The firms that build monitoring systems for grid operators keep asking us for the same thing: a wheeled robot that patrols outdoor high-voltage yards. It reads gauges, finds hot joints with a normal and a thermal camera, and goes home to charge. They add their own software and sell the whole system, so it has to arrive complete. Think 200 a year. I want the parts of one robot to cost under 18,000 euros and all the tooling under 40,000.

The paths are gravel and concrete, with 20 degree ramps and stones up to 80 mm to straddle. It has to turn round on a path 1 m wide, be no more than 650 mm wide, stay under 1.1 m tall however the cameras point, and weigh under 100 kg. It should do 1 m/s, run five hours on a charge and meet IP55. Both cameras must look at the same spot, all round, from 20 degrees below level to straight up. They must return to an aim within 0.25 degrees, hold it without power, and keep seeing in rain. Leave 1 kg of spare load at the camera fronts. The customers' dock has two sprung contacts, 52 mm apart and 256 mm above the ground, which reach up to 30 mm past its front; it supplies 15 A. People work in these yards, so the robot must slow down near them, stop if its front or back touches anyone, and be easy for a bystander to halt. One person should be able to change the battery, or swap the whole camera unit, on site.

We're a normal mobile-robot maker: assembly, wiring and test benches, machining, printing, sheet metal and welding here. Outside we have the usual moulders, foundries, extruders, forgers, gear cutters, coaters, board makers and spring and rubber suppliers.

## Design

**What the yard asks of the machine**

1. **Load cases.** I budget 70 kg, but the pieces add up to about 81.5 kg, so I calculate with 800 N.
   - Ramp: 800 × sin 20° = 274 N, plus about 80 N of gravel drag. That is 354 × 0.165 / 4 = 15 N m a wheel.
   - Grip limits the push on a bumper to about 580 N, or 145 N a tyre.
   - A push of about 170 N from ahead, at camera height, tips the robot. I take it as the head's load case.

**Turning round on a 1 m path**

2. **Four driven wheels, steered by skidding.**
   - Two driven wheels with castors carry perhaps half the weight on the driven pair. The ramp then needs a grip of tan 20° / 0.5 = 0.73, too much for gravel; four driven wheels need 0.36.
   - Steered wheels of this size sweep a 338 mm circle. Even with the tyres out at the 650 mm limit, only 240 mm is left between them for the body.
   - With a 385 mm wheelbase and 496 mm track, the tyre corners sweep a circle of 895 mm.

3. **Drives in line across the body.** A 100 mm servo motor and a 75 mm planetary gearbox reach in from each side. Opposite motors end 10 mm apart, which sets the 360 mm body width.
   - Speed: 3,000 / 40 = 75 rpm on a 330 mm tyre, or 1.3 m/s.
   - Torque: 23 N m rated. A spot turn needs 145 N × 0.61 × 0.165 m = 15 N m.
   - Parking: the motor brake holds 0.64 × 40 = 26 N m.

4. **The wheel has its own bearings.** Skidding puts 145 × 0.165 = 24 N m across each axle. Two 6005 bearings, 24 mm between centres, take it. The outer one sees about 1.4 kN against a static rating of about 6 kN. The gearbox shaft only turns the hollow 42CrMo4 axle through a key. Both drives of a side sit on one 10 mm 6061 beam, which comes off sideways.

**Seeing up, down and ahead**

5. **Cameras on top, lidar in a turret below them.** A lidar above the head would have to clear the hoods' swing at 950 mm. It would end at 1,040 mm before any bracket, and its support would cross the upward view.

6. **Two pods on one tilt shaft.** Separate tilts need a second drive and can drift apart. One hollow 303 shaft keeps both cameras aligned and carries their leads. The pods pass 12 mm above the turret.

7. **Worm drives for pan and tilt.** A planetary drive would need a brake to hold its aim. A one-start worm with a 4 degree lead angle holds by friction.
   - Torque: a stepper gives 0.2 N m at speed × 100 × 0.35 = 7 N m, of which I count on 6. The spare kilogram needs 9.81 × 0.093 = 0.9 N m.
   - Aim: 0.06 mm of backlash at 31.25 mm radius is 0.11 degrees. A 14-bit encoder reads each output.
   - Overload: the worm wheel slips on its hub at 2,600 N × 0.12 × 35.5 mm = 11 N m, so a shove does not break teeth.
   - A tipping push puts 170 × 0.087 / 0.010 = 1.5 kN on the upper pan bearing.
   - A small servo wipes the visible camera's window.

**A box that stays dry, and a way home**

8. **Welded sheet box.** The body is 3 mm 5052 with gasketed end panels and a foam-sealed lid. A filtered fan draws from under a rain hood, and air leaves by a hooded vent. The outer shell keeps off rain and sun, but the box doesn't rely on it for its seal.

9. **Battery.** 36 V × 40 Ah = 1,440 Wh; at an average of 260 W that is 5.5 h. It lies at 228 to 358 mm, above the motors. It puts the robot's centre of gravity roughly 15 mm behind the middle. Nose up on the ramp, the robot stays on its wheels while that centre is below 177.5 / tan 20° = 488 mm. In a stop at 3 m/s² nose down, the limit is 207.5 / (tan 20° + 3 / (9.81 × cos 20°)) = 301 mm. The centre's height must be summed before release; if it is above that, stops on ramps must be gentler.

10. **Docking.** Two 36 × 26 mm copper contacts sit at the dock's spacing and height, 17 mm inside the rear bumper's face. The plus contact has its own fuse and blocking diode, so the pair is dead away from the dock.

11. **Contact with people.** Lidar and sonars slow the robot to 0.15 m/s near anything. The safety edges crush 16 mm: 3 to switch, 10 to stop, 3 spare. They span 568 mm, the full width over the tyres.
   - Rails: 22 × 6 mm of tempered 42CrMo4 carry the edges past the arms. They clear the tread by 370 − (385 + 330) / 2 = 12.5 mm; the 10 mm bar behind them would leave only 2.5 mm, so it ends at the arms. A push of 580 N on a rail's end bends it with 580 × 112.5 = 65 N m, or 494 MPa, against a yield of at least 650.
   - Arms: the nearer one then takes 580 × 435 / 310 = 814 N and bends with 814 × 64 = 52 N m. That is 265 MPa through the screw hole of its 8 mm S355; 6 mm would see 464 MPa, over the yield.
   - Stop buttons: one stands on the open rear deck. The turret hides it from the front, so a second one stands on the front slope of the shell, in series with it.

**Making 200 a year without big tools**

- **Body, column, tray, covers, hoods:** laser-cut, bent 5052. All 3 mm bends share a 4 mm radius, and most threads in thin sheet are pressed-in nuts.
- **Shell and turret cover:** thermoformed ASA, drafted and then routed. Injection moulds this large would use up the tooling money.
- **Rims:** sand-cast A356, turned on the tyre bed and hub seat. Milling from solid would start with 8.9 kg of aluminium a wheel.
- **Axles, hubs, housings, shafts:** turned, with related seats bored in one set-up.
- **Head body and pod tubes:** 6063 extrusions, cut, then milled or drilled; the ends are closed by milled 6061 plates.
- **Worm brackets, bezels, wiper arm:** milled 6061.
- **Brow and fan hood:** printed ASA.
- **Gaskets:** cut from foam and rubber sheet.

**Bought in**

- Motors, gearboxes, drivers, battery, computer, lidar, cameras, tyres, bearings, seals, matched worm sets, slip ring, safety relay and edges.

**Leads**

- 10 mm² cores run from the battery through main switch, fuse box and contactor to the power board. Thinner 36 V supply leads start at fuses.
- Four sealed connectors, no two of which mate, lead out of the box under a deck hatch.
- The head's lead crosses an 18-way slip ring. Pod leads run inside the tilt shaft.

**Putting it together and taking it apart**

1. Press the nuts into the box's sheets, then weld and coat the box.
2. Build the wheel drives on their beams and screw these to the box.
3. Fit the tray, battery stop and case; wire the box while it is open.
4. Build head and pods on the bench.
5. Build the lid with column, shell, lidar, turret and head.
6. Lower the lid and plug its four leads through the hatch. Slide in the battery, close the panels, fit the wheels.

For service, eight screws free the rear panel and the 12.5 kg battery slides out. The head lifts off after four screws and one plug, once it is panned by 90 degrees or its pods are off.

**Check against the brief**

- Turning on a 1 m path: met by the tyres, 895 mm; to be tested with the safety edges. Their corners sweep 2 × √(396² + 284²) = 975 mm, which leaves 12 mm a side, and a skidding turn can drift by more, and cutting back the edges' corners would bare the tyres. If it drifts, the robot must halt across the path and centre itself before it turns on.
- Width: met, 580 mm over the hub caps.
- Height: met, 950 mm at the worst tilt.
- Mass: met, about 81.5 kg, though over my budget.
- Stones: met, 108 mm under the bumper screws; only the earth strap drags.
- Speed: met, 1.3 m/s.
- Ramp: torque met; grip on loose gravel and stops nose down to be tested.
- Five hours: not shown. The 260 W is an estimate, and 5.5 h drains a new battery; at 80% of its capacity it lasts 1,152 / 260 = 4.4 h. To last five even then, the pack must grow to 260 × 5 / 0.8 = 1,625 Wh, or just over 45 Ah. Power on patrol, and the battery cold and aged, to be tested.
- IP55: to be tested, fan inlet first.
- View: range met, 30 degrees down to 90 up, endless pan. The antenna is 110 mm long and ends at 607 mm; one of 320 mm would stand in the picture toward the rear. With the cameras 20 degrees down and a lens 60 mm ahead of the tilt axis, its tip lies atan(198 / 197) = 45 degrees below level, so a picture up to 48 degrees high stays clear of it. At 30 degrees down the tip can still show. The radio range of the short antenna is to be tested.
- Same spot: missed at high zoom, otherwise to be tested. The two lines of sight are parallel, 242 mm apart, so at high zoom the visible camera needs a small pan to centre on what the thermal one shows. It must be turned inward, so that the lines cross at the usual distance, which the buyer has to name. At twice that distance they are 242 mm apart again, and the small pan stays.
- Aim: 0.13 degrees on paper; to be tested.
- Holding without power: to be tested. Vibration can make a worm creep, and there is no brake behind it. If one creeps, its stepper needs a brake.
- Seeing in rain: missed by the thermal camera when it looks up, otherwise to be tested. The wiper sweeps the visible camera's window; the thermal window has only its hood and its heater. When it looks up, rain lands on it and blocks the thermal picture, so it needs an air jet; a wiper could scratch its soft glass.
- Spare 1 kg: met, 0.9 of 6 N m with its centre at the window's face. Each bezel has four blind M4 threads for it, clear of the wiper's sweep.
- Dock: met for reach, 17 of 30 mm; the buyer has yet to confirm that its voltage suits the 36 V pack. A 15 A fuse would run at its full rating, so the dock's is 15 / 0.75 = 20 A; its diode is rated for the same, and its 2.5 mm² leads carry it. The charge socket keeps a 15 A fuse, so a charger there may give 15 × 0.75 = 11 A.
- Slowing near people: to be tested. Behind the robot only two sonars look out, so it always reverses slowly.
- Stop on touch: met for legs, the edges cover 496 + 72 = 568 mm, as much as the tyres; 340 mm would leave these bare. Below an edge, a tyre can still reach a shoe's toe before the edge meets the shin: 50 mm up, it is only 396 − 311 = 85 mm behind the edge, and a shin is further behind its toe. A lower feeler must be added ahead of each tyre, and tested.
- Halting by a bystander: met, with one button behind the turret and one in front of it.
- One-person service: met for the battery, 12.5 kg behind eight screws. The head's mass is still to be summed, as one person has to lift it off.
- Cost and tooling: not costed. Thermoforming, sand casting and bent sheet serve both, but quotes must be added up against the 18,000 and 40,000 euros before release.

Other weak spots:
- Each pod is held against turning by one M6 set screw on a flat. At slip torque this sees 11 / 0.0026 = 4.2 kN, to be tested; if it gives, a key must take the load.
- The turret leaves only 92 mm of height for a 3.7 kg lidar, so its supplier must confirm the fit.
- The robot charges only with its main switch on.

**Two lines of sight that never cross**

In the model that follows the cameras still look out in parallel. Once the buyer has named the usual distance, the visible camera's angle and a mount that holds it have to be worked out. This holds up the release.

design.py (build123d, millimetres) builds the pieces and their assembly, and ends with product, the parts list, where each made piece names the folder of its shop programs. Its other words: bodies: what moves as one, the first standing still; joins: how the copies of a body hold; joints: a tree, each at 0 in the pose drawn; stops: copies that meet at the end of a range; couples: gears, screws, belts and cables; rolls: how it runs on the floor; cables: drawn only; order: each copy with the way it comes from, and how far; show: about six seconds of the product at work; along: threaded on before the wire is fixed; yearly: how many are made in a year; spec: the ratings, loads, sizes and flows of such a product; drives: what moves each axis; tools: tool points with their payload; unit: two parts of one bought reducer or screw. Part 1 of 5:

FILE: design.py
"""Substation inspection robot: four skid-steered wheels, a lidar turret and a two-camera pan-tilt head."""
import math
from functools import cache

from build123d import *


# ---- Axes: x forward, y to the left, z up
TYRE_D, TYRE_W, WHEELBASE, TRACK = 330, 72, 385, 496
AXLE_X, AXLE_Z = WHEELBASE / 2, TYRE_D / 2
CORNERS = {"front right": (1, -1), "rear right": (-1, -1), "front left": (1, 1), "rear left": (-1, 1)}
PAN_X, TILT_Z, POD_Y, NOSE_DOWN = -8, 826, 121, 2

# ---- Chassis
SHEET, BEND_R = 3, 4
TUB_X, TUB_Y, TUB_BOTTOM, TUB_TOP = 358, 180, 120, 395
APRON_X, APRON_Z = 305, 190
TUB_IN = TUB_Y - SHEET
LID_Z, LID_T, LID_SKIRT, LID_PLAY, LID_SEAL = 400, 4, 338, 0.6, 7
LID_TOP = LID_Z + LID_T
LID_SCREWS = [(x, 348) for x in (-335, -250, 250, 335)]
PANEL_Z0, PANEL_Z1, GASKET_GAP, GASKET_T = 194, 386, 1, 1.5
PANEL_X = TUB_X + GASKET_GAP
PANEL_SCREWS, MIDDLE_SCREWS = ([(side * y, z) for side in (-1, 1) for z in (211, 380)] for y in (133, 34))  # the blackened middle four keep the panel flat on its gasket
FRONT_HATCH, REAR_HATCH, HATCH_Z, HATCH_LAP, HATCH_SCREW_LAP = (280, 136), (220, 136), 295, 18, 10  # the computer is reached in front, the battery behind
DOOR = [size + 2 * HATCH_LAP for size in REAR_HATCH]
REAR_SCREWS = [(i * (REAR_HATCH[0] / 2 + HATCH_SCREW_LAP), HATCH_Z + k * (REAR_HATCH[1] / 2 + HATCH_SCREW_LAP)) for i in (-1, 0, 1) for k in (-1, 0, 1) if i or k]
RIB_W, RIB_T, RIB_Z0, RIB_YS, RIB_SCREW_ZS, RIB_THREAD = 30, 12, 196, (-160, -68, 0, 68, 160), (240, 350), 8.2
SONAR_Y, SONAR_Z, PANEL_HOLE, EARTH_AT = 117, 248, 22.3, (324, 164)
SONARS = [(-SONAR_Y, SONAR_Z), (SONAR_Y, SONAR_Z)]
FITTING_Y, FITTING_PITCH, FAN_AT, FAN_PITCH = 153, 41, (0, 325), 50  # the rear fittings, seen from behind
FAN_STRUT = 3  # four struts carry the fan's motor in its open bore
REAR_SONARS = [(-FITTING_Y, SONAR_Z), (FITTING_Y, SONAR_Z)]
SOCKET_AT, KEY_AT = [(side * FITTING_Y, SONAR_Z + row * FITTING_PITCH) for side, row in ((1, 1), (-1, 2))]
SWITCH_AT, SWITCH_W, SWITCH_L, SWITCH_NECK, SWITCH_PITCH, SWITCH_STUD_PITCH, SWITCH_STUD_L = (147, 338), 50, 45, 28, 40, 26, 14  # the battery's isolator
SWITCH_RING, SWITCH_GLAND = (SWITCH_NECK, 1.5), (32.2, 1.15)  # its O-ring and the groove for it
INTAKE, INTAKE_WALL, INTAKE_MOUTH, INTAKE_BOSS, INTAKE_MAT = (130, 80, 15), 3, 8, 9, (68, 6)  # the rain hood over the fan's slots, and its filter
CARRIER_Z, CARRIER, CONTACT, CONTACT_Y, CARRIER_SCREW_Y, CONTACT_SEAT = 256, (130, 40, 14), (36, 26, 5), 26, 55, 2  # the dock's sprung contacts reach these over the rear edge
SLEEVE_D, SLEEVE_FLANGE, CARRIER_THREAD, CONTACT_HOLE = 10, (15, 6), 10.2, 24
LUG_L, LIGHT_LUG, HEAVY_LUG = 20, (5.6, 1), (8, 1.5)  # barrel and thickness of ring terminals for 2.5 and 10 mm2
BUMPER_W, BUMPER_Z, BUMPER_H, BUMPER_X, BUMPER_T, BUMPER_SCREW_YS = TRACK + TYRE_W, 180, 25, 370, 10, (-120, 0, 120)  # the same bumper stands behind
# A safety edge crushes by 26 - 6 - 2 - 2 = 16 mm before anything hard is met: 3 to switch, 10 to stop, and 3 to spare
EDGE_SECTION, EDGE_RAIL_T, EDGE_WALL, EDGE_STRIP, EDGE_CAP_T = 26, 6, 2, (8, 2), 4
ARM_W, ARM_T, ARM_Y, ARM_X0, ARM_KNEE, ARM_SCREW_XS = 25, 8, 155, 250, 326, (262, 284)
DRAIN_AT, DRAIN_BORE = (-270, 0), 2
TRAY_REAR, TRAY_FRONT, TRAY_Y, TRAY_Z, TRAY_T, TRAY_SCREW_Y = -350, 322, 174.5, 226, 2, 150
RAIL, RAIL_XS = 15, (-290, -110, 55, 290)  # square bars across the box
BATTERY, BATTERY_X, BATTERY_NOSE, HANDLE = (360, 200, 130), 39, (30, 12), (110, 20, 44)  # it slides out rearward on the tray
CASE_T, CASE_PLAY, CASE_FOOT, CASE_ENDS, CASE_SCREW_Y = 2, 2, 22, (-305, 36), 114.5
CASE_PAD, CASE_PAD_XS, CASE_PAD_Y = (50, 25, 3), (-265, -30), 82  # eight pads, squeezed by a third, press on the battery with 80 N each
STOP_PLATE, PLUG, PLUG_NOSE, PLUG_Z, PLUG_SCREW_Y = (27, 246, 80), (24, 64, 30), (18, 60, 20), 50, 43  # the wall that the battery stops on, and its plug
PLUG_FLANGE, PLUG_POST_L, PLUG_WASHER, PLUG_FLOAT = (104, 4.8), 8, (5.3, 15, 1.2), 2  # the plug floats on two posts, further than the pads can give
PLUG_SOCKETS = ("plus", "minus", "CAN")
PIN_D, PIN_Y, PIN_REACH = 4.5, 5, 10  # the plug's contacts, and how far they enter the battery
BUFFER, BUFFER_Y = (25, 40), 75  # 2 mm longer than the gap behind the battery
DRIVER, DRIVER_X, DRIVER_Z, DRIVER_PITCH, LEAD_NOTCH = (110, 75, 30), 220, 290, 90, (50, 25)
DRIVER_SOCKETS = {"supply": (-30, -1), "bus in": (0, -1), "bus out": (30, -1), "motor": (12.5, 1), "encoder": (-12.5, 1)}  # along it, and on the upper or lower edge
CHOPPER, CHOPPER_AT, CHOPPER_PITCH = (150, 60, 35), (0, -70), 130  # on the floor, which takes its heat
# Units on the tray: middle and turn; length, width and height; sockets, which all face up
UNITS = {"Computer": ((268, -38, 90), (150, 100, 55), ("microphone", "supply", "CAN", "network")),
         "Network switch": ((268, 74, 0), (80, 44, 28), ("computer", "lidar", "thermal", "zoom", "supply", "radio")),
         "Radio": ((268, 122, 0), (80, 44, 25), ("supply", "antenna", "network")),
         "Inertial unit": ((150, 0, 0), (40, 30, 20), ("data",)),
         "Converter": ((-95, 150, 0), (100, 44, 45), ("input", "computer", "control")),
         "Safety relay": ((75, 150, 0), (110, 44, 80), ("contactor", "precharge", "control", "key", "stop", "front edge", "rear edge", *CORNERS)),
         "Fuse box": ((-97, -150, 0), (110, 44, 35), ("socket", "plus in", "sense", "earth", "precharge", "plus out", "dock plus", "dock minus", "converter", "minus in", "minus out")),
         "Contactor": ((40, -150, 0), (60, 44, 60), ("in", "out", "coil")),
         "Precharge relay": ((125, -150, 0), (60, 36, 30), ("coil", "in", "out"))}
EAR, EAR_T, SOCKET, SOCKET_PITCH = 12, 2, (14, 11, 8), 17
TRAY_HOLES, TRAY_HOLE = [(-17, -150), (-17, 150)], 20  # for the leads of the chopper and of the brakes
TRAY_WINDOW, TRAY_WINDOW_XS = (140, 140, 15), (-200, -30)  # between the rails; the battery slides on the lanes beside them
BOARD_T, BOARD_EDGE, STANDOFF = 1.6, 5, 8
CONTROL_AT, CONTROL_BOARD, POWER_AT, POWER_BOARD = (138, 70), (140, 100), (133, -70), (130, 100)
# The boards' keyed plugs, from each board's middle
POWER_PLUGS = {name: (20 * k - 50, -38) for k, name in enumerate(("chopper", "rear left", "rear right", "precharge", "front left", "front right"))}
POWER_TERMINALS, TERMINAL, TERMINAL_TOP, TERMINAL_PIN, TERMINAL_PITCH = [(14, 38), (-14, 38)], (11, 11, 4), 13, 1.7, 4.4  # M5 studs for plus and minus
CONTROL_PLUGS = {"supply": (-52, 40), "safety": (-32, 40), "head": (-9, 40), "lidar": (8, 40), "radio": (21, 40), "switch": (34, 40), "lamps": (48, 40),
                 "fan": (-52, -40), "dock": (-39, -40), "battery": (-25, -40), "inertial": (-8, -40), "drivers": (17, -40), "computer": (42, -40),
                 "front right sonar": (62, -24), "rear right sonar": (62, -8), "rear left sonar": (62, 8), "front left sonar": (62, 24)}
HEAD_PLUGS = {"tilt motor": (-40, 30), "pan encoder": (-24, 30), "supply": (24, 30), "pan motor": (40, 30), "tilt encoder": (-34, 39), "right pod": (20, 39), "left pod": (38, 39)}
EDGE_LEAD_Y, EDGE_LEAD_Z, GROMMET_Z, GROMMET_D = -90, 173, 177, 8  # a safety edge's lead

# ---- Wheel drive, along the axle from the side beam's outer face
BEAM_X, BEAM_H, BEAM_T = 275, 98, 10
BEAM_Y = TUB_Y + BEAM_T
BEAM_SCREWS = [(x, y) for x in (-262, -100, 100, 262) for y in (-30, 30)]
BEAM_POCKET, BEAM_WEB = (176, 78, 10), 3  # between the inner screws, in the face that lies on the box
MOTOR_WINDOW = (96, 68)
GEARBOX_D, GEARBOX_L, GEARBOX_PILOT, GEARBOX_PCD, GEARBOX_RATIO = 60, 75, 40, 52, 40  # planetary size 60
MOTOR_L, MOTOR_PILOT, MOTOR_PCD, DRIVE_SHAFT, KEY = 100, 50, 70, 14, 5  # 60 mm servo flange; key DIN 6885 5 x 5
MOTOR_SOCKETS = {"motor": (1, -40), "encoder": (1, -85), "brake": (-1, -65)}  # the side that each lies on, and how far behind the flange
HOUSING_D, HOUSING_L, HOUSING_FLANGE, HOUSING_FLANGE_T, HOUSING_SPIGOT, HOUSING_PITCH, SPIGOT_SEAT = 62, 55, 98, 10, 68, (74, 36), 2
WHEEL_BEARING, BEARING_Z, SPACER_L = (25, 47, 12), 8, 12  # 6005
BEARING_PRESS = 0.015  # one ring of a bearing is pressed; the other slides, and lies between shoulders
OUTER_BEARING_Z = BEARING_Z + WHEEL_BEARING[2] + SPACER_L
CLIP_Z = OUTER_BEARING_Z + WHEEL_BEARING[2]
WHEEL_SEAL, CLIP_GROOVE = (30, 47, 7), (49.5, 2)
AXLE_END, AXLE_FLANGE, AXLE_FLANGE_T, HUB_Z, HUB_PILOT, HUB_T, WHEEL_PCD = -2, 80, 10, 66, 36, 11, 64
RIM_D, RIM_W = 242, 66  # over the lips' flat faces; behind them the standard flange slopes on to 251.8
BEAD_D, BEAD_W, RIM_FLANGE, BEAD_SEAT, BEAD_TAPER, BEAD_GRIP, HUMP = 227.8, 53.5, 12, 11, 5, 0.8, (0.6, 3)  # drop-centre rim 2.10 x 9, with humps that keep tubeless beads on
RIM_MID = TRACK / 2 - BEAM_Y - HUB_Z
SPOKES, WINDOW_R, WINDOW_AT, WINDOW_OUT, SPOKE_BACK, SPOKE_FACE = 5, 51, 107, 100, 2, 19
VALVE_ANGLE, VALVE_D, PAD_R = 36, 8.8, 45.3  # the hole of an ETRTO snap-in valve
CAP_D, CAP_H, CAP_HOLLOW = 42, 23, (28, 4)
TREAD_BLOCKS, TREAD_DEPTH, GROOVE_W = 72, 2.8, 2.8
TREAD_ROWS = [[(-31, 8.5), (-21, 3.5)], [(-19, 2.6), (-7.5, 0.5)], [(-5.5, 0), (5.5, 0)], [(7.5, 0.5), (19, 2.6)], [(21, 3.5), (31, 8.5)]]  # each edge, and how far under the crown
WHEEL_TURNS = (139, 26, 0, 0)

# ---- Shell and turret: the corners of their facets on the left half, inside the rounding
SKIN, SKIN_R, CREASE_R, SKIRT_DRAFT, SKIRT_Z = 3, 5, 2.5, 3, 280
SKIRT_X, SKIRT_Y = 373, 233
LEAN = math.tan(math.radians(SKIRT_DRAFT))
BAND = [(SKIRT_X, 180, 436), (337, SKIRT_Y, 436), (-306, SKIRT_Y, 458), (-SKIRT_X, 180, 458)]
ROOF = [(190, 128, 478), (20, 148, 492), (-280, 122, 492)]
ROOF_Z = ROOF[-1][2] + SKIN_R
PLINTH = [(44, 130, 535), (-80, 130, 535), (-100, 114, 535), (-113, 127, 465), (-88, 147, 465), (228, 134, 465), (44, 147, 465)]
PLINTH_Z = PLINTH[0][2] + SKIN_R
NOSE = [(62, 69, 558), (98, 69, 558), (169, 70, 530), (180, 74, 460), (56, 74, 460)]
SHELF_X, SHELF_R, SHELF_Z = 88, 73, 565
TAB_TOP, TAB_TIP, TAB_Z, EDGE_Z = 114, 49, 300, 370
SKIRT_EDGE = [(-390, 384), (-306, 382), (-TAB_TOP, EDGE_Z), (-TAB_TIP, TAB_Z), (TAB_TIP, TAB_Z), (TAB_TOP, EDGE_Z), (342, EDGE_Z), (369, 387), (390, 387)]
TRIM_W, TRIM_T = 7, 3
STRIPES = [(128, 375), (82, 352), (42, 330)]  # length and height of each lamp slot
STRIPE_H, STRIPE_SLANT, LENS_T = 10, 8, 3
BLOCK, BLOCK_X, BLOCK_Y, INSERT_D = (34, 30, 15), 345, 85, 6  # their screws are reached through the hatches
ANTENNA_AT, ANTENNA_L, ANTENNA_BASE, ANTENNA_HOLE, MICROPHONE_X, MICROPHONE_Z, MICROPHONE_D, OPENING_Z = (-250, -75), 110, 24, 16.5, 179, 495, 6, 520
STOP_AT, FRONT_STOP, STOP_HOLE = (ANTENNA_AT[0], -ANTENNA_AT[1]), 62, 22.5  # one stop button stands on the rear deck, behind the turret, and one so far down the front slope
TURRET_TOP, COVER_GAP = 715, 2  # formed covers stray in thickness, so nothing comes nearer to them
TURRET = [(69, 72, TURRET_TOP - SKIN_R), (48, 98, TURRET_TOP - SKIN_R), (-50, 98, TURRET_TOP - SKIN_R), (-66, 90, TURRET_TOP - SKIN_R),
          (104, 58.6, 490), (48, 128, 490), (-50, 128, 490), (-90, 108, 490)]
TURRET_DRAFT = math.degrees(math.atan2(TURRET[5][1] - TURRET[1][1], TURRET[1][2] - TURRET[5][2]))
BACK_DRAFT = math.degrees(math.atan2(TURRET[3][0] - TURRET[7][0], TURRET[3][2] - TURRET[7][2]))
RECESS_TOP, RECESS_X, RECESS_Y, RECESS_FOOT_Y = 663, 75, 86, 80
LOUVRES, LOUVRE_Y, LOUVRE_Z, LOUVRE_PITCH, LOUVRE_L, LOUVRE_H = 12, 116, 610, 6.8, 68, 3.2
BROW_X, BROW_R, BROW_Z, BROW_TOP, GLUE_LINE = 86, 87, 660, 688, 0.2
COLUMN_BACK, COLUMN_FRONT, COLUMN_Y, COLUMN_FOOT, CAP_T, CAP_HOLE, SHELF_T = -58, 48, 83, 116, 8, 84, 4
FLANGE_W, FLANGE_L, FLANGE_T, BASE_PLUG = 60, 172, 6, (20, 1)  # the head stands on this flange, in an opening of the turret's top
NECK_Z = TURRET_TOP - SKIN
FLANGE_Z = NECK_Z - FLANGE_T
CAP_Z = FLANGE_Z - CAP_T
HEAD_SCREWS, HEAD_DOWELS = [(x, y) for x in (-20, 20) for y in (-76, 76)], [(0, 60), (10, -60)]  # from the pan axis; the dowels fit one way only
DOWEL, DOWEL_SLIP, POST_D = (4, 10), 4.1, 7.1
COLUMN_SCREWS = [(x, y) for x in (-34, 0, 34) for y in (-104, 104)]
TURRET_SCREWS = [(x, y) for x in (-48, 36) for y in (-64, 64)]
LIDAR_X, LIDAR_R, LIDAR_Z, LIDAR_H = 84, 70, 568, 90
LIDAR_SCREWS = [(x, y) for x in (55, 95) for y in (-38, 38)]
SLED_REAR, SLED_FRONT, SLED_Y, SLED_T, SLED_SCREWS, SLED_DOWELS = -10, 111, 54, 6, [(0, -28), (0, 28)], [(0, -45), (0, 45)]  # the lidar's sled is screwed from above
SLED_Z, SHELF_SLOT, SHELF_SLOT_X = LIDAR_Z - SLED_T, (30, 70), -33
VENT_AT, VENT_D, VENT_WALL, VENT_FILTER_T = (305, 0), 50, 3, 12  # air leaves by a hooded vent under the closed nose of the shell
# Leads leave the box by four sealed connectors, of which no two mate. They stand on a bridge, under a window of the top plate and a hatch of the deck
BRIDGE_X, BRIDGE_W, BRIDGE_Y, BRIDGE_FOOT, BRIDGE_STUD_PITCH, LID_WINDOW = -173, 60, 75, 99, (36, 182), (40, 124)
BULKHEADS, BULKHEAD_PITCH, BULKHEAD_ENDS = {"antenna": 16, "lidar": 12, "head": 20, "shell": 16}, 31, (-28, 22)  # their threads
DECK_HATCH, DECK_LAP, DECK_COVER_T, RIVET_NUT = (80, 124), 16, 2, (6, 9, 12)
COLUMN_HOLE, COLUMN_HOLE_Z = 40, 450  # the plugs of head and lidar pass it

# ---- Head, from the pan axis
NECK_D, NECK_FOOT, NECK_TOP, NECK_FLOOR, NECK_RIBS, NECK_RIB_T, NECK_RIB_TOP, NECK_PCD, NECK_HOLE = 102, 110, 750, 723, 8, 3, 744, 66, 16
SPINDLE_SEAT = (8, 4.2)  # counterbores for the spindle's screws
HEAD_X, HEAD_Y, HEAD_Z0, HEAD_Z1, HEAD_R, HEAD_WALL, HEAD_FLOOR, HEAD_HOLE, PORT_THREAD = 70, 62, 752, 880, 28, 4, 760, 49, 8
PLATE_T, PLATE_SPIGOT, PLATE_BOSS, PLATE_ROUND, PLATE_HOLE = 6, 2, 8, 4, 27
PLATE_Y = HEAD_Y - PLATE_SPIGOT
HEAD_PORTS = [(s * x, z - TILT_Z) for s in (-1, 1) for x, z in ((62.5, 782), (55, 866))]
PLATE_DOWELS, PLATE_DOWEL, PLATE_DOWEL_OUT = [(-59, 34), (59, 34)], (3, 10), 3  # they keep the two tilt bearings in line
DOWEL_SLOT = (4, 3.02)  # one dowel places a side plate or a worm bracket; the other lies in this slot, and only keeps it from turning
PLATE_RING, PLATE_RING_INSET, PLATE_GROOVE = (148, 1.8), 2.25, (2.5, 1.35)  # an O-ring in each side plate, squeezed by a quarter
BREATHER_AT, BREATHER = (35, -26), (12, 1)  # in the rear wall, from the tilt axis
HEAD_BOARD, HEAD_BOARD_Z = (102, 2 * PLATE_Y - 0.6), 860
# Each stepper driver gives its 0.7 W through a soft pad to a rib of the roof, and runs about 20 K over the housing
STEPPER_DRIVER, STEPPER_DRIVER_Y, SINK_X, SINK_W, SINK_Z, HEAT_PAD_T = (15.2, 20.3, 5.3), 9, 34, 8, 869, 2.5
PAN_BEARING, PAN_HUB_D, PAN_HUB_Z, PAN_HUB_TOP, PAN_HUB_PCD, PAN_SEAL = (35, 55, 10), 72, 730, 754, 64, (72, 85, 7)  # 6907
PAN_HUB_GAP = 0.3  # the hub ends short of the head's floor, so that its screws clamp the outer rings
PAN_HUB_END = PAN_HUB_TOP - PAN_HUB_GAP
SPINDLE_Z, SPINDLE_FOOT, SPINDLE_PCD, SPINDLE_TOP, SPINDLE_BORE, SPINDLE_GROOVE, SPINDLE_THREAD = 721, 41, 28, 795, 12.6, (33, 1.6), 8.5
TILT_BEARING, TILT_SEAL, SHOULDER_D, SHAFT_BORE, SHAFT_END, FLAT, FLAT_L, CABLE_Y, CABLE_HOLE = (20, 37, 9), (20, 30, 5), 25, 11, 89, 0.5, 6, 30, 10  # 6904
STUB_D, STUB_L, STUB_CONE = 18, 8, 2  # the flats lie on thinner ends, so that seals and O-rings pass clear of them
SHAFT_D, TILT_SEAT, WAVE_GAP = TILT_BEARING[0], TILT_BEARING[1] - BEARING_PRESS, 1.5
ENCODER_D, ENCODER_T, ENCODER_PITCH = 56, 7, 64
# The worm drive of pan and tilt, from the wheel's axis on the mounting face
MODULE, TEETH, WORM_PITCH_D, WORM_L, WORM_Z, BACKLASH = 1.25, 50, 17.5, 20, 17, 0.06  # a matched set of 40 mm centres
WORM_X = (MODULE * TEETH + WORM_PITCH_D) / 2
WORM_LEAD = math.pi * MODULE
GEAR_D, GEAR_W, GEAR_BORE, GEAR_HUB_L, GEAR_NOSE = 66, 10, 28, 10, 4
# The wheel rides on a keyed hub, pressed to its flange by a disc spring. It slips at 2600 N x 0.12 x (21 + 14.5) mm = 11 N m, which puts 350 N along the worm
SLIP_FLANGE, SLIP_NUT, SLIP_PITCH, DISC_SPRING = (54, 3), (42, 7), 1.5, (28.5, 56, 1.5)
TAB_WASHER, NUT_SLOT, OUTER_TAB_H, HUB_SLOT, TAB_PLAY = (36, 1), (5, 2.5), 4, (7, 2.6), 0.1  # washer DIN 70952 A 28; width and depth of the slots that its tabs lie in
# The pods' hard stop lies 2 degrees beyond each end of their working range: a dowel in the side plate, in an arc slot of the slip hub's flange
TILT_STOPS, TILT_PIN_R, TILT_PIN_GAP, TILT_SLOT_W = (-32, 92), 23, 0.5, 5
GEAR_KEY, GEAR_KEY_SEAT, GEAR_KEYWAY_TO, GEAR_GROOVE = (4, 14), 2.5, 11.8, (19, 1.3)  # key DIN 6885 4 x 4, as the shafts are hollow; groove for DIN 471 20
CHEEK_Y, CHEEK_T, BRACKET_W, BRACKET_BASE, BRACKET_SCREW_Y, BRACKET_STEP = 20, 7, 21, 5, 13, 36
WORM_BEARING, WORM_SCREW_Y, SHIM_T = (8, 16, 5), -14.5, 0.2  # F688
BRACKET_DOWEL, BRACKET_SEAT, BELT_TAKE_UP = (3, 14), (10, 3), 1  # two dowels set the mesh, and the motor slides to tighten the belt
STEPPER, STEPPER_L, STEPPER_PILOT, STEPPER_PITCH, BELT_CENTRES = 42, 40, 22, 31, 39.5  # NEMA 17; belt GT2 140
STEPPER_Z = WORM_Z + BELT_CENTRES
PULLEY_Y, PULLEY_TEETH = -CHEEK_Y - CHEEK_T - 0.5, (20, 40)

# ---- Camera pods, from the tilt axis
POD_W, POD_H, POD_CORNER, POD_WALL, POD_REAR, POD_FRONT = 98, 102, 26, 3, -77, 83
POD_PORTS = [(y, z) for y in (-41, 41) for z in (-25, 25)]
POD_GAP, POD_GASKET_T, BEZEL_T, REAR_CAP_T, COUNTERBORE = 1.6, 2, 8, 6, (6, 3.2)
WINDOW_D, GLASS_D, GLASS_SEAT, GLASS_T, LAMPS, LAMP_D, EYE_AT, EYE_D = 45, 49, 49.2, 3, [(-15, 39), (15, 39)], 16, (0, 42), 5
POD_HUB_D, POD_HUB_LIP, POD_HUB_PCD, POD_HUB_THREAD, POD_HOLE, POD_RING, POD_GLAND = 40, (14, 1.5), 30, 10.5, 20.5, (20, 1.5), (22.4, 2)
WINDOW_HEATER, DESICCANT = (40, 44.6, 0.3), (50, 40, 8)
SPARE_AT, SPARE_THREAD = [(x, y) for x in (-30, 30) for y in (-35, 35)], 5  # M4, for the buyer's spare load; the wiper passes clear of them
MOUNT, MOUNT_X, MOUNT_PITCH = (50, 30, 18), 22, 30
HOOD_T, HOOD_TOP, HOOD_EDGE, HOOD_REAR, HOOD_FRONT, HOOD_SCREW_XS, HOOD_SCREW_Z = 1.5, 60, -8, -90, 109, (-52, 48), 7
WIPER_Z, WIPER_L, WIPER_PARK, WIPER_SWEEP, WIPER_EARS, WIPER_HOLE, WIPER_THREAD = -39, 68, 55, 90, 32, 4.2, 4.8
WIPER_SHAFT_D, WIPER_HUB_D, WIPER_TOP, WIPER_SCREW_Z, WIPER_ARM, BLADE_H, BLADE_ENDS, BLADE_PRESS = 4, 13, 12, 6, (5, 3), 6, (16, 63), 0.05
WIPER_ARM_Z = WIPER_TOP - WIPER_ARM[1]
LEAF, LEAF_YS, LEAF_SCREWS, LEAF_FREE = (4, 0.3), (8, 18, 37, 42), [(0, 10.5), (0, 15)], 6  # bent 6 degrees further than it sits: 2.3 mm x 0.45 N/mm = 1 N on the blade
WIPER_RING, WIPER_GLAND = (4, 1), (5.6, 1.3)

PITCH = {2: 0.4, 3: 0.5, 4: 0.7, 5: 0.8, 6: 1, 8: 1.25}
CLEAR = {2: 2.4, 3: 3.4, 4: 4.5, 5: 5.5, 6: 6.6, 8: 9}
TAP_DRILL = {2: 1.6, 3: 2.5, 4: 3.3, 5: 4.2, 6: 5, 8: 6.8}
CLINCH = {4: (5.4, 7.9, 2), 5: (6.4, 8.7, 2), 6: (8.7, 11, 4)}  # shank, body and height
LEAD_IN, PILOT_LEAD_IN = 0.8, 0.4  # at the mouths of milled seats: for what is pressed, and for what slides in
EDGE_BREAK = 0.3  # on cut edges that a hand meets; it isn't drawn
UP, DOWN = (Align.CENTER, Align.CENTER, Align.MIN), (Align.CENTER, Align.CENTER, Align.MAX)
CUT = Mode.SUBTRACT


# ---- Sketches and features that many pieces share
def outline(points, plane=Plane.XY, radius=0):
    with BuildSketch(plane) as sketch:
        area = sum(a[0] * b[1] - a[1] * b[0] for a, b in zip(points, [*points[1:], points[0]]))
        Polygon(*(points if area > 0 else points[::-1]), align=None)
        if radius:
            fillet(sketch.vertices(), radius)
    return sketch.sketch


def rounded(width, height, radius, plane=Plane.XY, at=((0, 0),)):
    with BuildSketch(plane) as sketch:
        with Locations(*at):
            RectangleRounded(width, height, radius)
    return sketch.sketch


def half_section(points):
    """Radius and height, to be turned about z."""
    return outline(points, Plane.XZ)


def both_sides(points):
    """A half outline and its mirror image about the second axis."""
    return [*points, *[(-a, b) for a, b in reversed(points) if a]]


def folded(points, t, r, plane):
    """The section of bent sheet: one face runs through the points, and the metal lies to their left."""
    points = [Vector(p) for p in points]
    ways = [(b - a).normalized() for a, b in zip(points, points[1:])]
    lefts = [Vector(-w.Y, w.X) for w in ways]
    other = [p + (m + n) * (t / (1 + m.dot(n))) for p, m, n in zip(points, [lefts[0], *lefts], [*lefts, lefts[-1]])]
    with BuildSketch(plane) as sketch:
        Polygon(*points, *other[::-1], align=None)
        for p, q, a, b in zip(points[1:], other[1:], ways, ways[1:]):
            for corner, radius in zip((p, q), (r + t, r) if a.cross(b).Z > 0 else (r, r + t)):
                fillet(sketch.vertices().sort_by_distance(corner)[0], radius)
    return sketch.sketch


def circle_of(d, count=4, start=45):
    return [(d / 2 * math.cos(a), d / 2 * math.sin(a)) for a in (math.radians(start + 360 * k / count) for k in range(count))]


def corners_of(length, width):
    return [(x * length / 2, y * width / 2) for x in (-1, 1) for y in (-1, 1)]


def holes(plane, points, d, depth):
    with Locations(*[plane.location * Pos(*p) for p in points]):
        Cylinder(d / 2, depth, align=DOWN, mode=CUT)


def tapped(plane, points, d, depth):
    """Blind threads, drilled two pitches deeper."""
    holes(plane, points, d, depth)
    holes(plane, points, TAP_DRILL[d], depth + 2 * PITCH[d])


def countersunk(plane, points, d, depth):
    holes(plane, points, CLEAR[d], depth)
    with Locations(*[plane.location * Pos(*p) for p in points]):
        Cone(d / 2, 1.12 * d + 0.1, 0.62 * d + 0.1, align=DOWN, mode=CUT)


def lead_in(plane, points, d, size):
    with Locations(*[plane.location * Pos(*p) for p in points]):
        Cone(d / 2, d / 2 + size, size, align=DOWN, mode=CUT)


def level(z):
    return Plane.XY.offset(z)


def under(z):
    """A face that looks down; x is the piece's."""
    return Plane((0, 0, z), (1, 0, 0), (0, 0, -1))


def facing(origin, way):
    return Plane(origin, z_dir=way)


def ring(bore, outside, length, lead=0.4):
    with BuildPart() as part:
        Cylinder(outside / 2, length, align=UP)
        Cylinder(bore / 2, length, align=UP, mode=CUT)
        if lead:
            chamfer(part.edges().filter_by(GeomType.CIRCLE), lead)
    return part.part


# ---- Chassis
def tub_profile(top):
    return [(-TUB_X, top), (-TUB_X, APRON_Z), (-APRON_X, TUB_BOTTOM), (APRON_X, TUB_BOTTOM), (TUB_X, APRON_Z), (TUB_X, top)]


APRON = Vector(TUB_X - APRON_X, 0, APRON_Z - TUB_BOTTOM)
ENDS = [Location(), Rot(0, 0, 180)]
GROMMETS = [end * Plane(Vector(APRON_X, EDGE_LEAD_Y, TUB_BOTTOM) + APRON * ((GROMMET_Z - TUB_BOTTOM) / APRON.Z), (0, 1, 0), (APRON.Z, 0, -APRON.X)).location for end in ENDS]
ARM_SCREWS = [(end * x, y) for end in (1, -1) for y in (-ARM_Y, ARM_Y) for x in ARM_SCREW_XS]
DRIVER_SCREWS = [(s * DRIVER_X + x, DRIVER_Z) for s in (-1, 1) for x in (-DRIVER_PITCH / 2, DRIVER_PITCH / 2)]
CHOPPER_SCREWS = [(CHOPPER_AT[0] + x, CHOPPER_AT[1]) for x in (-CHOPPER_PITCH / 2, CHOPPER_PITCH / 2)]
REAR_WALL, FITTINGS = Plane((-TUB_X, 0, 0), (0, -1, 0), (-1, 0, 0)), [SOCKET_AT, KEY_AT]
SWITCH_FACE = Plane(REAR_WALL.location * Pos(*SWITCH_AT))
SWITCH_SCREWS, SWITCH_STUDS = [(0, s * SWITCH_PITCH / 2) for s in (-1, 1)], [(s * SWITCH_STUD_PITCH / 2, 0) for s in (-1, 1)]
SWITCH_SEAT = -SHEET - SWITCH_L - 2


def make_chassis_floor():
    with BuildPart() as floor:
        extrude(folded(tub_profile(TUB_TOP), SHEET, BEND_R, Plane.XZ), TUB_IN, both=True)
        extrude(rounded(*FRONT_HATCH, 10, Plane.YZ, [(0, HATCH_Z)]), TUB_X, mode=CUT)
        extrude(rounded(*REAR_HATCH, 4, Plane.YZ, [(0, HATCH_Z)]), -TUB_X, mode=CUT)
        holes(Plane.YZ.offset(TUB_X), PANEL_SCREWS + MIDDLE_SCREWS, CLINCH[5][0], SHEET)
        holes(REAR_WALL, REAR_SCREWS, CLINCH[5][0], SHEET)
        holes(REAR_WALL, FITTINGS + REAR_SONARS, PANEL_HOLE, SHEET)  # 22 mm fittings, IEC 60947-5-1
        holes(SWITCH_FACE, [(0, 0)], SWITCH_NECK + 0.4, SHEET)
        holes(SWITCH_FACE, SWITCH_SCREWS, CLEAR[4], SHEET)
        holes(level(TUB_BOTTOM + SHEET), CHOPPER_SCREWS, CLEAR[4], SHEET)
        holes(level(TUB_BOTTOM + SHEET), ARM_SCREWS, CLINCH[6][0], SHEET)
        holes(level(TUB_BOTTOM + SHEET), [DRAIN_AT], GROMMET_D, SHEET)
        for grommet in GROMMETS:
            holes(Plane(grommet), [(0, 0)], GROMMET_D, SHEET)
    return floor.part


def make_grommet(wall, bore=3, d=GROMMET_D):
    hole = d / 2 + 0.15
    with BuildPart() as grommet:
        revolve(half_section([(bore / 2, 1.5), (hole + 1.5, 1.5), (hole + 1.5, 0), (hole, 0), (hole, -wall), (hole + 0.8, -wall), (hole - 0.6, -wall - 2), (bore / 2, -wall - 2)]), Axis.Z)
    return grommet.part


def make_chassis_side():
    with BuildPart() as side:
        with BuildSketch() as wall:
            Polygon(*tub_profile(TUB_TOP), align=None)
            fillet(wall.vertices().sort_by(Axis.Y)[:4], BEND_R + SHEET)
        extrude(amount=SHEET)
        extrude(rounded(*MOTOR_WINDOW, 5, at=[(-AXLE_X, AXLE_Z), (AXLE_X, AXLE_Z)]), SHEET, mode=CUT)
        holes(level(SHEET), [(x, AXLE_Z + y) for x, y in BEAM_SCREWS], CLINCH[6][0], SHEET)
        holes(level(SHEET), LID_SCREWS, CLINCH[5][0], SHEET)
        holes(level(SHEET), DRIVER_SCREWS, CLEAR[4], SHEET)
        holes(level(SHEET), [EARTH_AT], CLEAR[5], SHEET)
    return side.part


RIB_SCREWS = [(y, z) for y in RIB_YS for z in RIB_SCREW_ZS]
FAN_SCREWS = [(FAN_AT[0] + y, FAN_AT[1] + z) for y, z in corners_of(FAN_PITCH, FAN_PITCH)]
CARRIER_SCREWS = [(-CARRIER_SCREW_Y, 0), (CARRIER_SCREW_Y, 0)]
CONTACTS, BUFFERS = [(-CONTACT_Y, 0), (CONTACT_Y, 0)], [(-BUFFER_Y, HATCH_Z), (BUFFER_Y, HATCH_Z)]


def make_front_panel():
    with BuildPart() as panel:
        extrude(rounded(2 * TUB_Y, PANEL_Z1 - PANEL_Z0, 3, at=[(0, (PANEL_Z0 + PANEL_Z1) / 2)]), SHEET)
        holes(level(SHEET), PANEL_SCREWS + MIDDLE_SCREWS, CLEAR[5], SHEET)
        holes(level(SHEET), SONARS, PANEL_HOLE, SHEET)
        countersunk(under(0), [(y, -z) for y, z in RIB_SCREWS], 4, SHEET)
    return panel.part


def make_rear_panel():
    with BuildPart() as panel:
        extrude(rounded(*DOOR, 8, at=[(0, HATCH_Z)]), SHEET)
        holes(level(SHEET), REAR_SCREWS, CLEAR[5], SHEET)
        holes(level(SHEET), BUFFERS, CLEAR[6], SHEET)
        holes(level(SHEET), FAN_SCREWS + [(y, CARRIER_Z) for y, _ in CARRIER_SCREWS], CLEAR[4], SHEET)
        holes(level(SHEET), [(y, CARRIER_Z) for y, _ in CONTACTS], CONTACT_HOLE, SHEET)
        for k, length in enumerate((30, 44, 52, 52, 44, 30)):
            extrude(rounded(length, 4, 1.9, at=[(FAN_AT[0], FAN_AT[1] + 8 * k - 20)]), SHEET, mode=CUT)
    return panel.part


def make_panel_gasket():
    """A washer in each hole stops the squeeze at a third."""
    with BuildPart() as gasket:
        extrude(rounded(*DOOR, 8, at=[(0, HATCH_Z)]), GASKET_T)
        extrude(rounded(*REAR_HATCH, 4, at=[(0, HATCH_Z)]), GASKET_T, mode=CUT)
        holes(level(GASKET_T), REAR_SCREWS, 10.4, GASKET_T)
    return gasket.part


def make_front_gasket():
    """It lies inside the screws, whose washers stop the squeeze at a third."""
    with BuildPart() as gasket:
        extrude(rounded(*[size + 2 * HATCH_SCREW_LAP for size in FRONT_HATCH], 20, at=[(0, HATCH_Z)]), GASKET_T)
        extrude(rounded(*FRONT_HATCH, 10, at=[(0, HATCH_Z)]), GASKET_T, mode=CUT)
    return gasket.part


def make_intake_hood():
    """Air enters from below, behind a splash lip with a drain slot. Four bosses stop the squeeze on its seal, and three ribs hold the filter over the slots."""
    (width, height, depth), top = INTAKE, INTAKE[1] / 2
    with BuildPart() as hood:
        extrude(outline([(top, GASKET_GAP), (top - 6, depth), (5 - top, depth), (-top, depth - 5), (-top, GASKET_GAP)], Plane.YZ), width / 2, both=True)
        extrude(outline([(top - INTAKE_WALL, GASKET_GAP), (top - 8, depth - 2), (6 - top, depth - 2), (1 - top, INTAKE_MOUTH), (-top, INTAKE_MOUTH), (-top, GASKET_GAP)], Plane.YZ),
                width / 2 - INTAKE_WALL, both=True, mode=CUT)
        with GridLocations(FAN_PITCH, FAN_PITCH, 2, 2):
            Cylinder(INTAKE_BOSS / 2, depth, align=UP)
        with Locations((0, 0, depth)), GridLocations(14, 0, 3, 1):
            Box(2, height / 2, depth - INTAKE_MAT[1] * 0.75, align=DOWN)
        holes(level(depth), corners_of(FAN_PITCH, FAN_PITCH), CLEAR[4], depth)
        with Locations((0, -top, 0)):
            Box(INTAKE_WALL, 2 * INTAKE_MOUTH, depth - 2, align=UP, mode=CUT)
    return hood.part


def make_intake_seal():
    with BuildPart() as seal:
        Box(*INTAKE[:2], GASKET_T, align=UP)
        with Locations((0, -INTAKE_WALL)):
            Box(INTAKE[0] - 2 * INTAKE_WALL, INTAKE[1], GASKET_T, align=UP, mode=CUT)
    return seal.part


def make_intake_filter():
    """Open-cell foam, hung on the hood's bosses."""
    with BuildPart() as mat:
        extrude(rounded(INTAKE_MAT[0], INTAKE_MAT[0], 4), INTAKE_MAT[1])
        holes(level(INTAKE_MAT[1]), corners_of(FAN_PITCH, FAN_PITCH), INTAKE_BOSS - 0.4, INTAKE_MAT[1])
    return mat.part


def make_front_rib():
    with BuildPart() as rib:
        extrude(outline([(RIB_Z0, 0), (PANEL_Z1, 0), (PANEL_Z1 - RIB_T, RIB_T), (RIB_Z0, RIB_T)], Plane.YZ), RIB_W / 2, both=True)
        tapped(under(0), [(0, -z) for z in RIB_SCREW_ZS], 4, RIB_THREAD)
    return rib.part


def make_bumper_arm():
    foot = TUB_BOTTOM - ARM_T
    with BuildPart() as arm:
        extrude(folded([(ARM_X0, foot), (ARM_KNEE, foot), (BUMPER_X, foot + BUMPER_X - ARM_KNEE), (BUMPER_X, BUMPER_Z + BUMPER_H / 2 - 2)], ARM_T, ARM_T, Plane.XZ), ARM_W / 2, both=True)
        holes(level(TUB_BOTTOM), [(x, 0) for x in ARM_SCREW_XS], CLEAR[6], ARM_T)
    return arm.part


BAR_L, EDGE_L, EDGE_SCREWS = 2 * ARM_Y - ARM_W, BUMPER_W - 2 * EDGE_CAP_T, [(y, 0) for y in BUMPER_SCREW_YS]
BAR_HOLES = [*EDGE_SCREWS, (EDGE_LEAD_Y, EDGE_LEAD_Z - BUMPER_Z)]


def make_bumper_bar():
    """It is welded between the arms, flush with their fronts."""
    with BuildPart() as bar:
        Box(BAR_L, BUMPER_H, BUMPER_T, align=UP)
        holes(level(BUMPER_T), BAR_HOLES, CLEAR[4], BUMPER_T)
    return bar.part


def make_safety_edge():
    """A hollow profile, with the contact strip behind its face."""
    with BuildPart() as edge:
        Box(EDGE_L, EDGE_SECTION, EDGE_SECTION, align=UP)
        fillet(edge.edges().filter_by(Axis.X).group_by(Axis.Z)[-1], 3)
        Box(EDGE_L, EDGE_SECTION - 2 * EDGE_WALL, EDGE_SECTION - EDGE_WALL, align=UP, mode=CUT)
        with Locations((0, 0, EDGE_SECTION - EDGE_WALL)):
            Box(EDGE_L, *EDGE_STRIP, align=DOWN)
    return edge.part


def make_edge_rail():
    with BuildPart() as rail:
        Box(EDGE_L, EDGE_SECTION - 2 * EDGE_WALL, EDGE_RAIL_T, align=UP)
        holes(level(EDGE_RAIL_T), EDGE_SCREWS, 4, EDGE_RAIL_T)
    return rail.part


def make_edge_cap():
    """A soft cup, which folds with the profile."""
    with BuildPart() as cap:
        extrude(rounded(EDGE_SECTION, EDGE_SECTION, 3), EDGE_CAP_T)
        fillet(cap.edges().group_by(Axis.Z)[-1], 1.5)
        extrude(rounded(EDGE_SECTION - 2 * EDGE_WALL, EDGE_SECTION - 2 * EDGE_WALL, 1), EDGE_CAP_T - 1.5, mode=CUT)
    return cap.part


def in_a_row(count):
    return [SOCKET_PITCH * (k - (count - 1) / 2) for k in range(count)]


PLUG_PINS, PIN_TOP = [(x, PIN_Y) for x in in_a_row(len(PLUG_SOCKETS))[:2]], PLUG[0] - 2  # those of plus and minus; the small ones are left out


def make_battery():
    """From its front face. The tapered nose finds the case; the socket in it lies below the middle, so that the pack fits one way only."""
    (length, width, height), (span, reach, z) = BATTERY, HANDLE
    with BuildPart() as pack:
        extrude(outline([(x, y) for y, x in both_sides([(width / 2, -length), (width / 2, -BATTERY_NOSE[0]), (width / 2 - BATTERY_NOSE[1], 0)])]), height)
        fillet(pack.edges(), 4)
        extrude(rounded(PLUG_NOSE[1] + 0.1, PLUG_NOSE[2] + 0.1, 3, Plane.YZ, [(0, PLUG_Z)]), -PLUG_NOSE[0], mode=CUT)  # it carries the plug by its nose, not by its pins
        chamfer(pack.faces().sort_by(Axis.X)[-1].inner_wires()[0].edges(), 1)
        holes(Plane.YZ.offset(-PLUG_NOSE[0]), [(y, PLUG_Z + z) for y, z in PLUG_PINS], PIN_D, PIN_REACH + 1)
        extrude(folded([(-length, -span / 2), (-length - reach, -span / 2), (-length - reach, span / 2), (-length, span / 2)], 5, 4, level(z)), 12, dir=(0, 0, 1))
    return pack.part


CASE_SCREWS, STOP_SCREWS = ([(x, y) for x in xs for y in (-CASE_SCREW_Y, CASE_SCREW_Y)] for xs in (RAIL_XS[:2], RAIL_XS[2:3]))
TRAY_SCREWS = [(x, y) for x in (RAIL_XS[0], RAIL_XS[-1]) for y in (-TRAY_SCREW_Y, TRAY_SCREW_Y)]
RAIL_HOLES = [(0, side * y) for y in (CASE_SCREW_Y, TRAY_SCREW_Y) for side in (-1, 1)]
PLUG_SCREWS, BRIDGE_STUDS = [(-PLUG_SCREW_Y, 0), (PLUG_SCREW_Y, 0)], [(BRIDGE_X + x, y) for x, y in corners_of(*BRIDGE_STUD_PITCH)]
CASE_ROOF = TRAY_Z + TRAY_T + BATTERY[2] + CASE_PLAY


def make_battery_case():
    y, top = BATTERY[1] / 2 + CASE_PLAY, BATTERY[2] + CASE_PLAY
    with BuildPart() as case:
        extrude(folded([(-y - CASE_FOOT, 0), (-y, 0), (-y, top), (y, top), (y, 0), (y + CASE_FOOT, 0)], CASE_T, 2, Plane.YZ.offset(CASE_ENDS[0])), CASE_ENDS[1] - CASE_ENDS[0], dir=(1, 0, 0))
        holes(level(CASE_T), CASE_SCREWS, CLEAR[5], CASE_T)
        holes(level(top + CASE_T), BRIDGE_STUDS, 4, CASE_T)
    return case.part


def make_battery_pad():
    length, width, t = CASE_PAD
    with BuildPart() as pad:
        extrude(outline(both_sides([(length / 2, 0), (length / 2, t / 2), (length / 2 - 4, t)]), Plane.XZ), width / 2, both=True)
    return pad.part


def make_battery_stop():
    foot, width, height = STOP_PLATE
    face = Plane((BATTERY_X, 0, PLUG_Z), (0, -1, 0), (-1, 0, 0))
    with BuildPart() as stop:
        extrude(folded([(BATTERY_X, height), (BATTERY_X, 0), (BATTERY_X + foot, 0)], SHEET, BEND_R, Plane.XZ), width / 2, both=True)
        extrude(rounded(*[size + 2 * PLUG_FLOAT + 1 for size in PLUG_NOSE[1:]], 3, face), -SHEET, mode=CUT)
        holes(face, PLUG_SCREWS, POST_D, SHEET)
        holes(level(SHEET), STOP_SCREWS, CLEAR[5], SHEET)
    return stop.part


def make_battery_plug():
    """z runs away from the battery, and y up."""
    with BuildPart() as plug:
        extrude(rounded(*PLUG_NOSE[1:], 3), -PLUG_NOSE[0])
        chamfer(plug.edges().group_by(Axis.Z)[0], 2.5)
        extrude(rounded(*PLUG[1:], 3), PLUG[0])
        extrude(rounded(PLUG_FLANGE[0], PLUG[2], 3), PLUG_FLANGE[1])
        with Locations(*[(x, PLUG[2] / 2 - SOCKET[2] / 2, PLUG[0] / 2 + 2) for x in in_a_row(len(PLUG_SOCKETS))]):
            Box(SOCKET[0], SOCKET[2], SOCKET[1], mode=CUT)
        holes(under(0), PLUG_SCREWS, POST_D + 2 * PLUG_FLOAT, PLUG_FLANGE[1])
        holes(level(PIN_TOP), PLUG_PINS, PIN_D, PIN_TOP + PLUG_NOSE[0])
    return plug.part


def make_battery_buffer():
    with BuildPart() as buffer:
        Cylinder(BUFFER[0] / 2, BUFFER[1], align=UP)
        fillet(buffer.edges().group_by(Axis.Z)[-1], 4)
        holes(under(0), [(0, 0)], 6, 10)
    return buffer.part


def unit_screws(size):
    return [(s * (size[0] + EAR) / 2, s * (size[1] / 2 - 8)) for s in (-1, 1)]


def unit_place(name):
    x, y, turn = UNITS[name][0]
    return Pos(x, y, TRAY_Z + TRAY_T) * Rot(0, 0, turn)


def unit_sockets(name):
    """In rows on its top."""
    _, (length, width, height), names = UNITS[name]
    row = in_a_row(min(len(names), (length - 6) // SOCKET_PITCH))
    return {socket: (row[k % len(row)], 12 - width / 2 + SOCKET_PITCH * (k // len(row)), height) for k, socket in enumerate(names)}


def board_screws(size):
    return corners_of(size[0] - 2 * BOARD_EDGE, size[1] - 2 * BOARD_EDGE)


UNIT_SCREWS = [tuple((unit_place(name) * Pos(*p)).position)[:2] for name, (_, size, _) in UNITS.items() for p in unit_screws(size)]
BOARD_SCREWS = [(at[0] + x, at[1] + y) for at, size in ((CONTROL_AT, CONTROL_BOARD), (POWER_AT, POWER_BOARD)) for x, y in board_screws(size)]

def make_electronics_tray():
    with BuildPart() as tray:
        extrude(rounded(TRAY_FRONT - TRAY_REAR, 2 * TRAY_Y, 5, at=[((TRAY_FRONT + TRAY_REAR) / 2, 0)]), TRAY_T)
        extrude(rounded(LEAD_NOTCH[0], 2 * LEAD_NOTCH[1], 8, at=corners_of(2 * DRIVER_X, 2 * TRAY_Y)), TRAY_T, mode=CUT)
        extrude(rounded(*TRAY_WINDOW, at=[(x, 0) for x in TRAY_WINDOW_XS]), TRAY_T, mode=CUT)
        holes(level(TRAY_T), TRAY_SCREWS + CASE_SCREWS + STOP_SCREWS, CLEAR[6], TRAY_T)
        holes(level(TRAY_T), UNIT_SCREWS, CLINCH[4][0], TRAY_T)
        holes(level(TRAY_T), BOARD_SCREWS, 4.2, TRAY_T)
        holes(level(TRAY_T), TRAY_HOLES, TRAY_HOLE, TRAY_T)
    return tray.part


def make_tray_rail():
    with BuildPart() as rail:
        Box(RAIL, 2 * TUB_IN, RAIL, align=DOWN)
        holes(level(0), RAIL_HOLES, 5, RAIL)
    return rail.part


def make_unit(name):
    """A bought case with two ears, screwed down from above; the computer has fins."""
    length, width, height = size = UNITS[name][1]
    with BuildPart() as unit:
        extrude(rounded(length + 2 * EAR, width, 3), EAR_T)
        extrude(rounded(length, width, 3), height)
        if name == "Computer":
            with Locations((0, 10, height)), GridLocations(0, 10, 1, 7):
                Box(length, 6, 10, align=DOWN, mode=CUT)
        with Locations(*unit_sockets(name).values()):
            Box(*SOCKET, align=DOWN, mode=CUT)
        holes(level(EAR_T), unit_screws(size), CLEAR[4], EAR_T)
    return unit.part


def make_servo_driver():
    with BuildPart() as driver:
        extrude(rounded(*DRIVER[:2], 3), DRIVER[2])
        with Locations(*[(x, edge * (DRIVER[1] / 2 + 3), DRIVER[2] / 2) for x, edge in DRIVER_SOCKETS.values()]):
            Box(19, 6, 10)  # keyed sockets
        holes(under(0), [(-DRIVER_PITCH / 2, 0), (DRIVER_PITCH / 2, 0)], 4, 8)
    return driver.part


def make_brake_chopper():
    length, width, height = CHOPPER
    with BuildPart() as chopper:
        extrude(rounded(length, width, 3), height)
        with Locations((0, 0, height)):
            Box(*SOCKET, align=DOWN, mode=CUT)
            with GridLocations(0, width - 16, 1, 2):
                Box(length, 6, 12, align=DOWN, mode=CUT)
        holes(under(0), [(-CHOPPER_PITCH / 2, 0), (CHOPPER_PITCH / 2, 0)], 4, 8)
    return chopper.part


def bare_board(size, screws):
    with BuildPart() as board:
        extrude(rounded(*size, 2), BOARD_T)
        if screws:
            holes(level(BOARD_T), board_screws(size), 3.2, BOARD_T)
    return board.part


def make_control_board():
    return bare_board(CONTROL_BOARD, True)


def make_power_board():
    with BuildPart() as board:
        add(bare_board(POWER_BOARD, True))
        with Locations(*POWER_TERMINALS), GridLocations(TERMINAL_PITCH, TERMINAL_PITCH, 3, 3):
            Cylinder((TERMINAL_PIN + 0.15) / 2, BOARD_T, align=UP, mode=CUT)
    return board.part


def make_head_board():
    return bare_board(HEAD_BOARD, False)


def make_power_terminal():
    with BuildPart() as terminal:
        Box(*TERMINAL, align=UP)
        Cylinder(2.5, TERMINAL_TOP, align=UP)
        with GridLocations(TERMINAL_PITCH, TERMINAL_PITCH, 3, 3):
            Cylinder(TERMINAL_PIN / 2, BOARD_T + 1, align=DOWN)
    return terminal.part


def make_stepper_driver():
    """Two rows of pins, a carrier, and the chip."""
    width, length, height = STEPPER_DRIVER
    with BuildPart() as carrier:
        with GridLocations(width - 2.5, 0, 2, 1):
            Box(2.5, length, 2.5, align=UP)
        with Locations((0, 0, 2.5)):
            Box(width, length, BOARD_T, align=UP)
            Box(9.7, 4.4, height - 2.5, align=UP)
    return carrier.part


def panel_fitting(head, depth):
    """A fitting with an M22 x 1.5 shank; head is its outline in front of the panel."""
    with BuildPart() as fitting:
        revolve(half_section([(0, -depth), (10, -depth), (10, -12), (11, -12), (11, 0), *head]), Axis.Z)
    return fitting.part


def make_sonar():
    return panel_fitting([(14.5, 0), (14.5, 1.5), (13, 3), (9.5, 3), (9.5, 0), (0, 0)], 32)


def make_sonar_diaphragm():
    with BuildPart() as diaphragm:
        Cylinder(9.5, 3.2, align=UP)
    return diaphragm.part


def make_stop_button():
    return panel_fitting([(15, 0), (15, 8), (9, 10), (9, 18), (20, 18), (20, 26), (14, 31), (0, 32)], 45)


def make_main_switch():
    """Its body lies behind the wall, with a stud for each side of the contact."""
    with BuildPart() as switch:
        extrude(rounded(SWITCH_W, SWITCH_W, 5, level(-SHEET)), -SWITCH_L)
        revolve(half_section([(0, -SHEET), (SWITCH_NECK / 2, -SHEET), (SWITCH_NECK / 2, 5), (SWITCH_NECK / 2 - 1, 6), (0, 6)]), Axis.Z)
        extrude(rounded(7, SWITCH_NECK - 3, 3, level(6)), 13)
        holes(level(-SHEET), SWITCH_SCREWS, 4, 9)
        with Locations((0, 0, -SHEET - SWITCH_GLAND[1])):
            add(ring(SWITCH_NECK, *SWITCH_GLAND, 0), mode=CUT)
        with Locations(*[(*at, SWITCH_SEAT) for at in SWITCH_STUDS]):
            add(make_switch_stud(), mode=CUT)
    return switch.part


def make_switch_stud():
    with BuildPart() as stud:
        revolve(half_section([(0, -SWITCH_STUD_L), (3, -SWITCH_STUD_L), (3, 0), (6.5, 0), (6.5, 2), (3, 2), (3, 6), (0, 6)]), Axis.Z)
        extrude(rounded(10, 10, 1, level(6)), 4)  # its head lies in the housing
    return stud.part


def make_key_switch():
    with BuildPart() as switch:
        add(panel_fitting([(15, 0), (15, 6), (12, 9), (0, 9)], 45))
        extrude(rounded(2, 8, 0.5, level(9)), -8, mode=CUT)
    return switch.part


def make_charge_socket():
    return panel_fitting([(15, 0), (15, 3), (13, 3), (13, 14), (11, 16), (0, 16)], 25)


def make_fan():
    with BuildPart() as fan:
        extrude(rounded(60, 60, 4), 25)
        holes(level(25), [(0, 0)], 56, 25)
        Cylinder(13, 23, align=UP)
        with PolarLocations(20, 4, 45):
            Box(18, FAN_STRUT, FAN_STRUT, align=UP)
        with Locations((0, 0, 13)), PolarLocations(20, 7), Locations(Rot(35, 0, 0)):
            Box(15, 16, 1)
        holes(under(0), corners_of(FAN_PITCH, FAN_PITCH), 4, 10)
    return fan.part


def make_contact_carrier():
    with BuildPart() as carrier:
        extrude(rounded(*CARRIER[:2], 5), CARRIER[2])
        extrude(rounded(CONTACT[0] + 0.2, CONTACT[1] + 0.2, 4, level(CARRIER[2]), CONTACTS), -CONTACT_SEAT, mode=CUT)
        holes(level(CARRIER[2]), CONTACTS, SLEEVE_D, CARRIER[2])
        tapped(under(0), CARRIER_SCREWS, 4, CARRIER_THREAD)
    return carrier.part


def make_charging_contact():
    with BuildPart() as contact:
        extrude(rounded(*CONTACT[:2], 4), CONTACT[2])
        countersunk(level(CONTACT[2]), [(0, 0)], 5, CONTACT[2])
    return contact.part


def make_contact_sleeve():
    """It carries the current and the screw's pull from the contact to the lead's lug, past the plastic."""
    bore, shank, flange, top = CLEAR[5] / 2, SLEEVE_D / 2 - 0.05, SLEEVE_FLANGE[0] / 2, CARRIER[2] - CONTACT_SEAT
    with BuildPart() as sleeve:
        revolve(half_section([(bore, -SLEEVE_FLANGE[1]), (flange, -SLEEVE_FLANGE[1]), (flange, 0), (shank, 0), (shank, top - 0.4), (shank - 0.4, top), (bore, top)]), Axis.Z)
    return sleeve.part


def lug_mouth(barrel):
    return Pos(LUG_L, 0, barrel / 2 + 0.2) * Rot(0, 90, 0)


def make_lug(stud, barrel, t):
    with BuildPart() as lug:
        extrude(rounded(LUG_L + stud, 2 * stud, stud - 0.1, at=[((LUG_L - stud) / 2, 0)]), t)
        with Locations(lug_mouth(barrel)):
            Cylinder(barrel / 2, 9, align=DOWN)
        holes(level(t), [(0, 0)], stud + 0.3, t)
    return lug.part


# ---- Wheel drive
AXLES, HOUSING_SCREWS = [(-AXLE_X, 0), (AXLE_X, 0)], corners_of(*HOUSING_PITCH)


def about_axles(points):
    return [(x + u, v) for x, _ in AXLES for u, v in points]


def beam_pocket():
    return rounded(*BEAM_POCKET, level(-BEAM_T))


def make_side_beam():
    with BuildPart() as beam:
        extrude(rounded(2 * BEAM_X, BEAM_H, 10), -BEAM_T)
        holes(level(0), AXLES, GEARBOX_PILOT, BEAM_T)
        holes(level(0), AXLES, HOUSING_SPIGOT, SPIGOT_SEAT)
        lead_in(level(0), AXLES, HOUSING_SPIGOT, PILOT_LEAD_IN)
        lead_in(under(-BEAM_T), AXLES, GEARBOX_PILOT, PILOT_LEAD_IN)
        countersunk(level(-SPIGOT_SEAT), about_axles(circle_of(GEARBOX_PCD, start=0)), 5, BEAM_T)
        holes(level(0), about_axles(HOUSING_SCREWS), CLEAR[8], BEAM_T)
        holes(level(0), BEAM_SCREWS, CLEAR[6], BEAM_T)
        extrude(beam_pocket(), BEAM_T - BEAM_WEB, mode=CUT)
    return beam.part
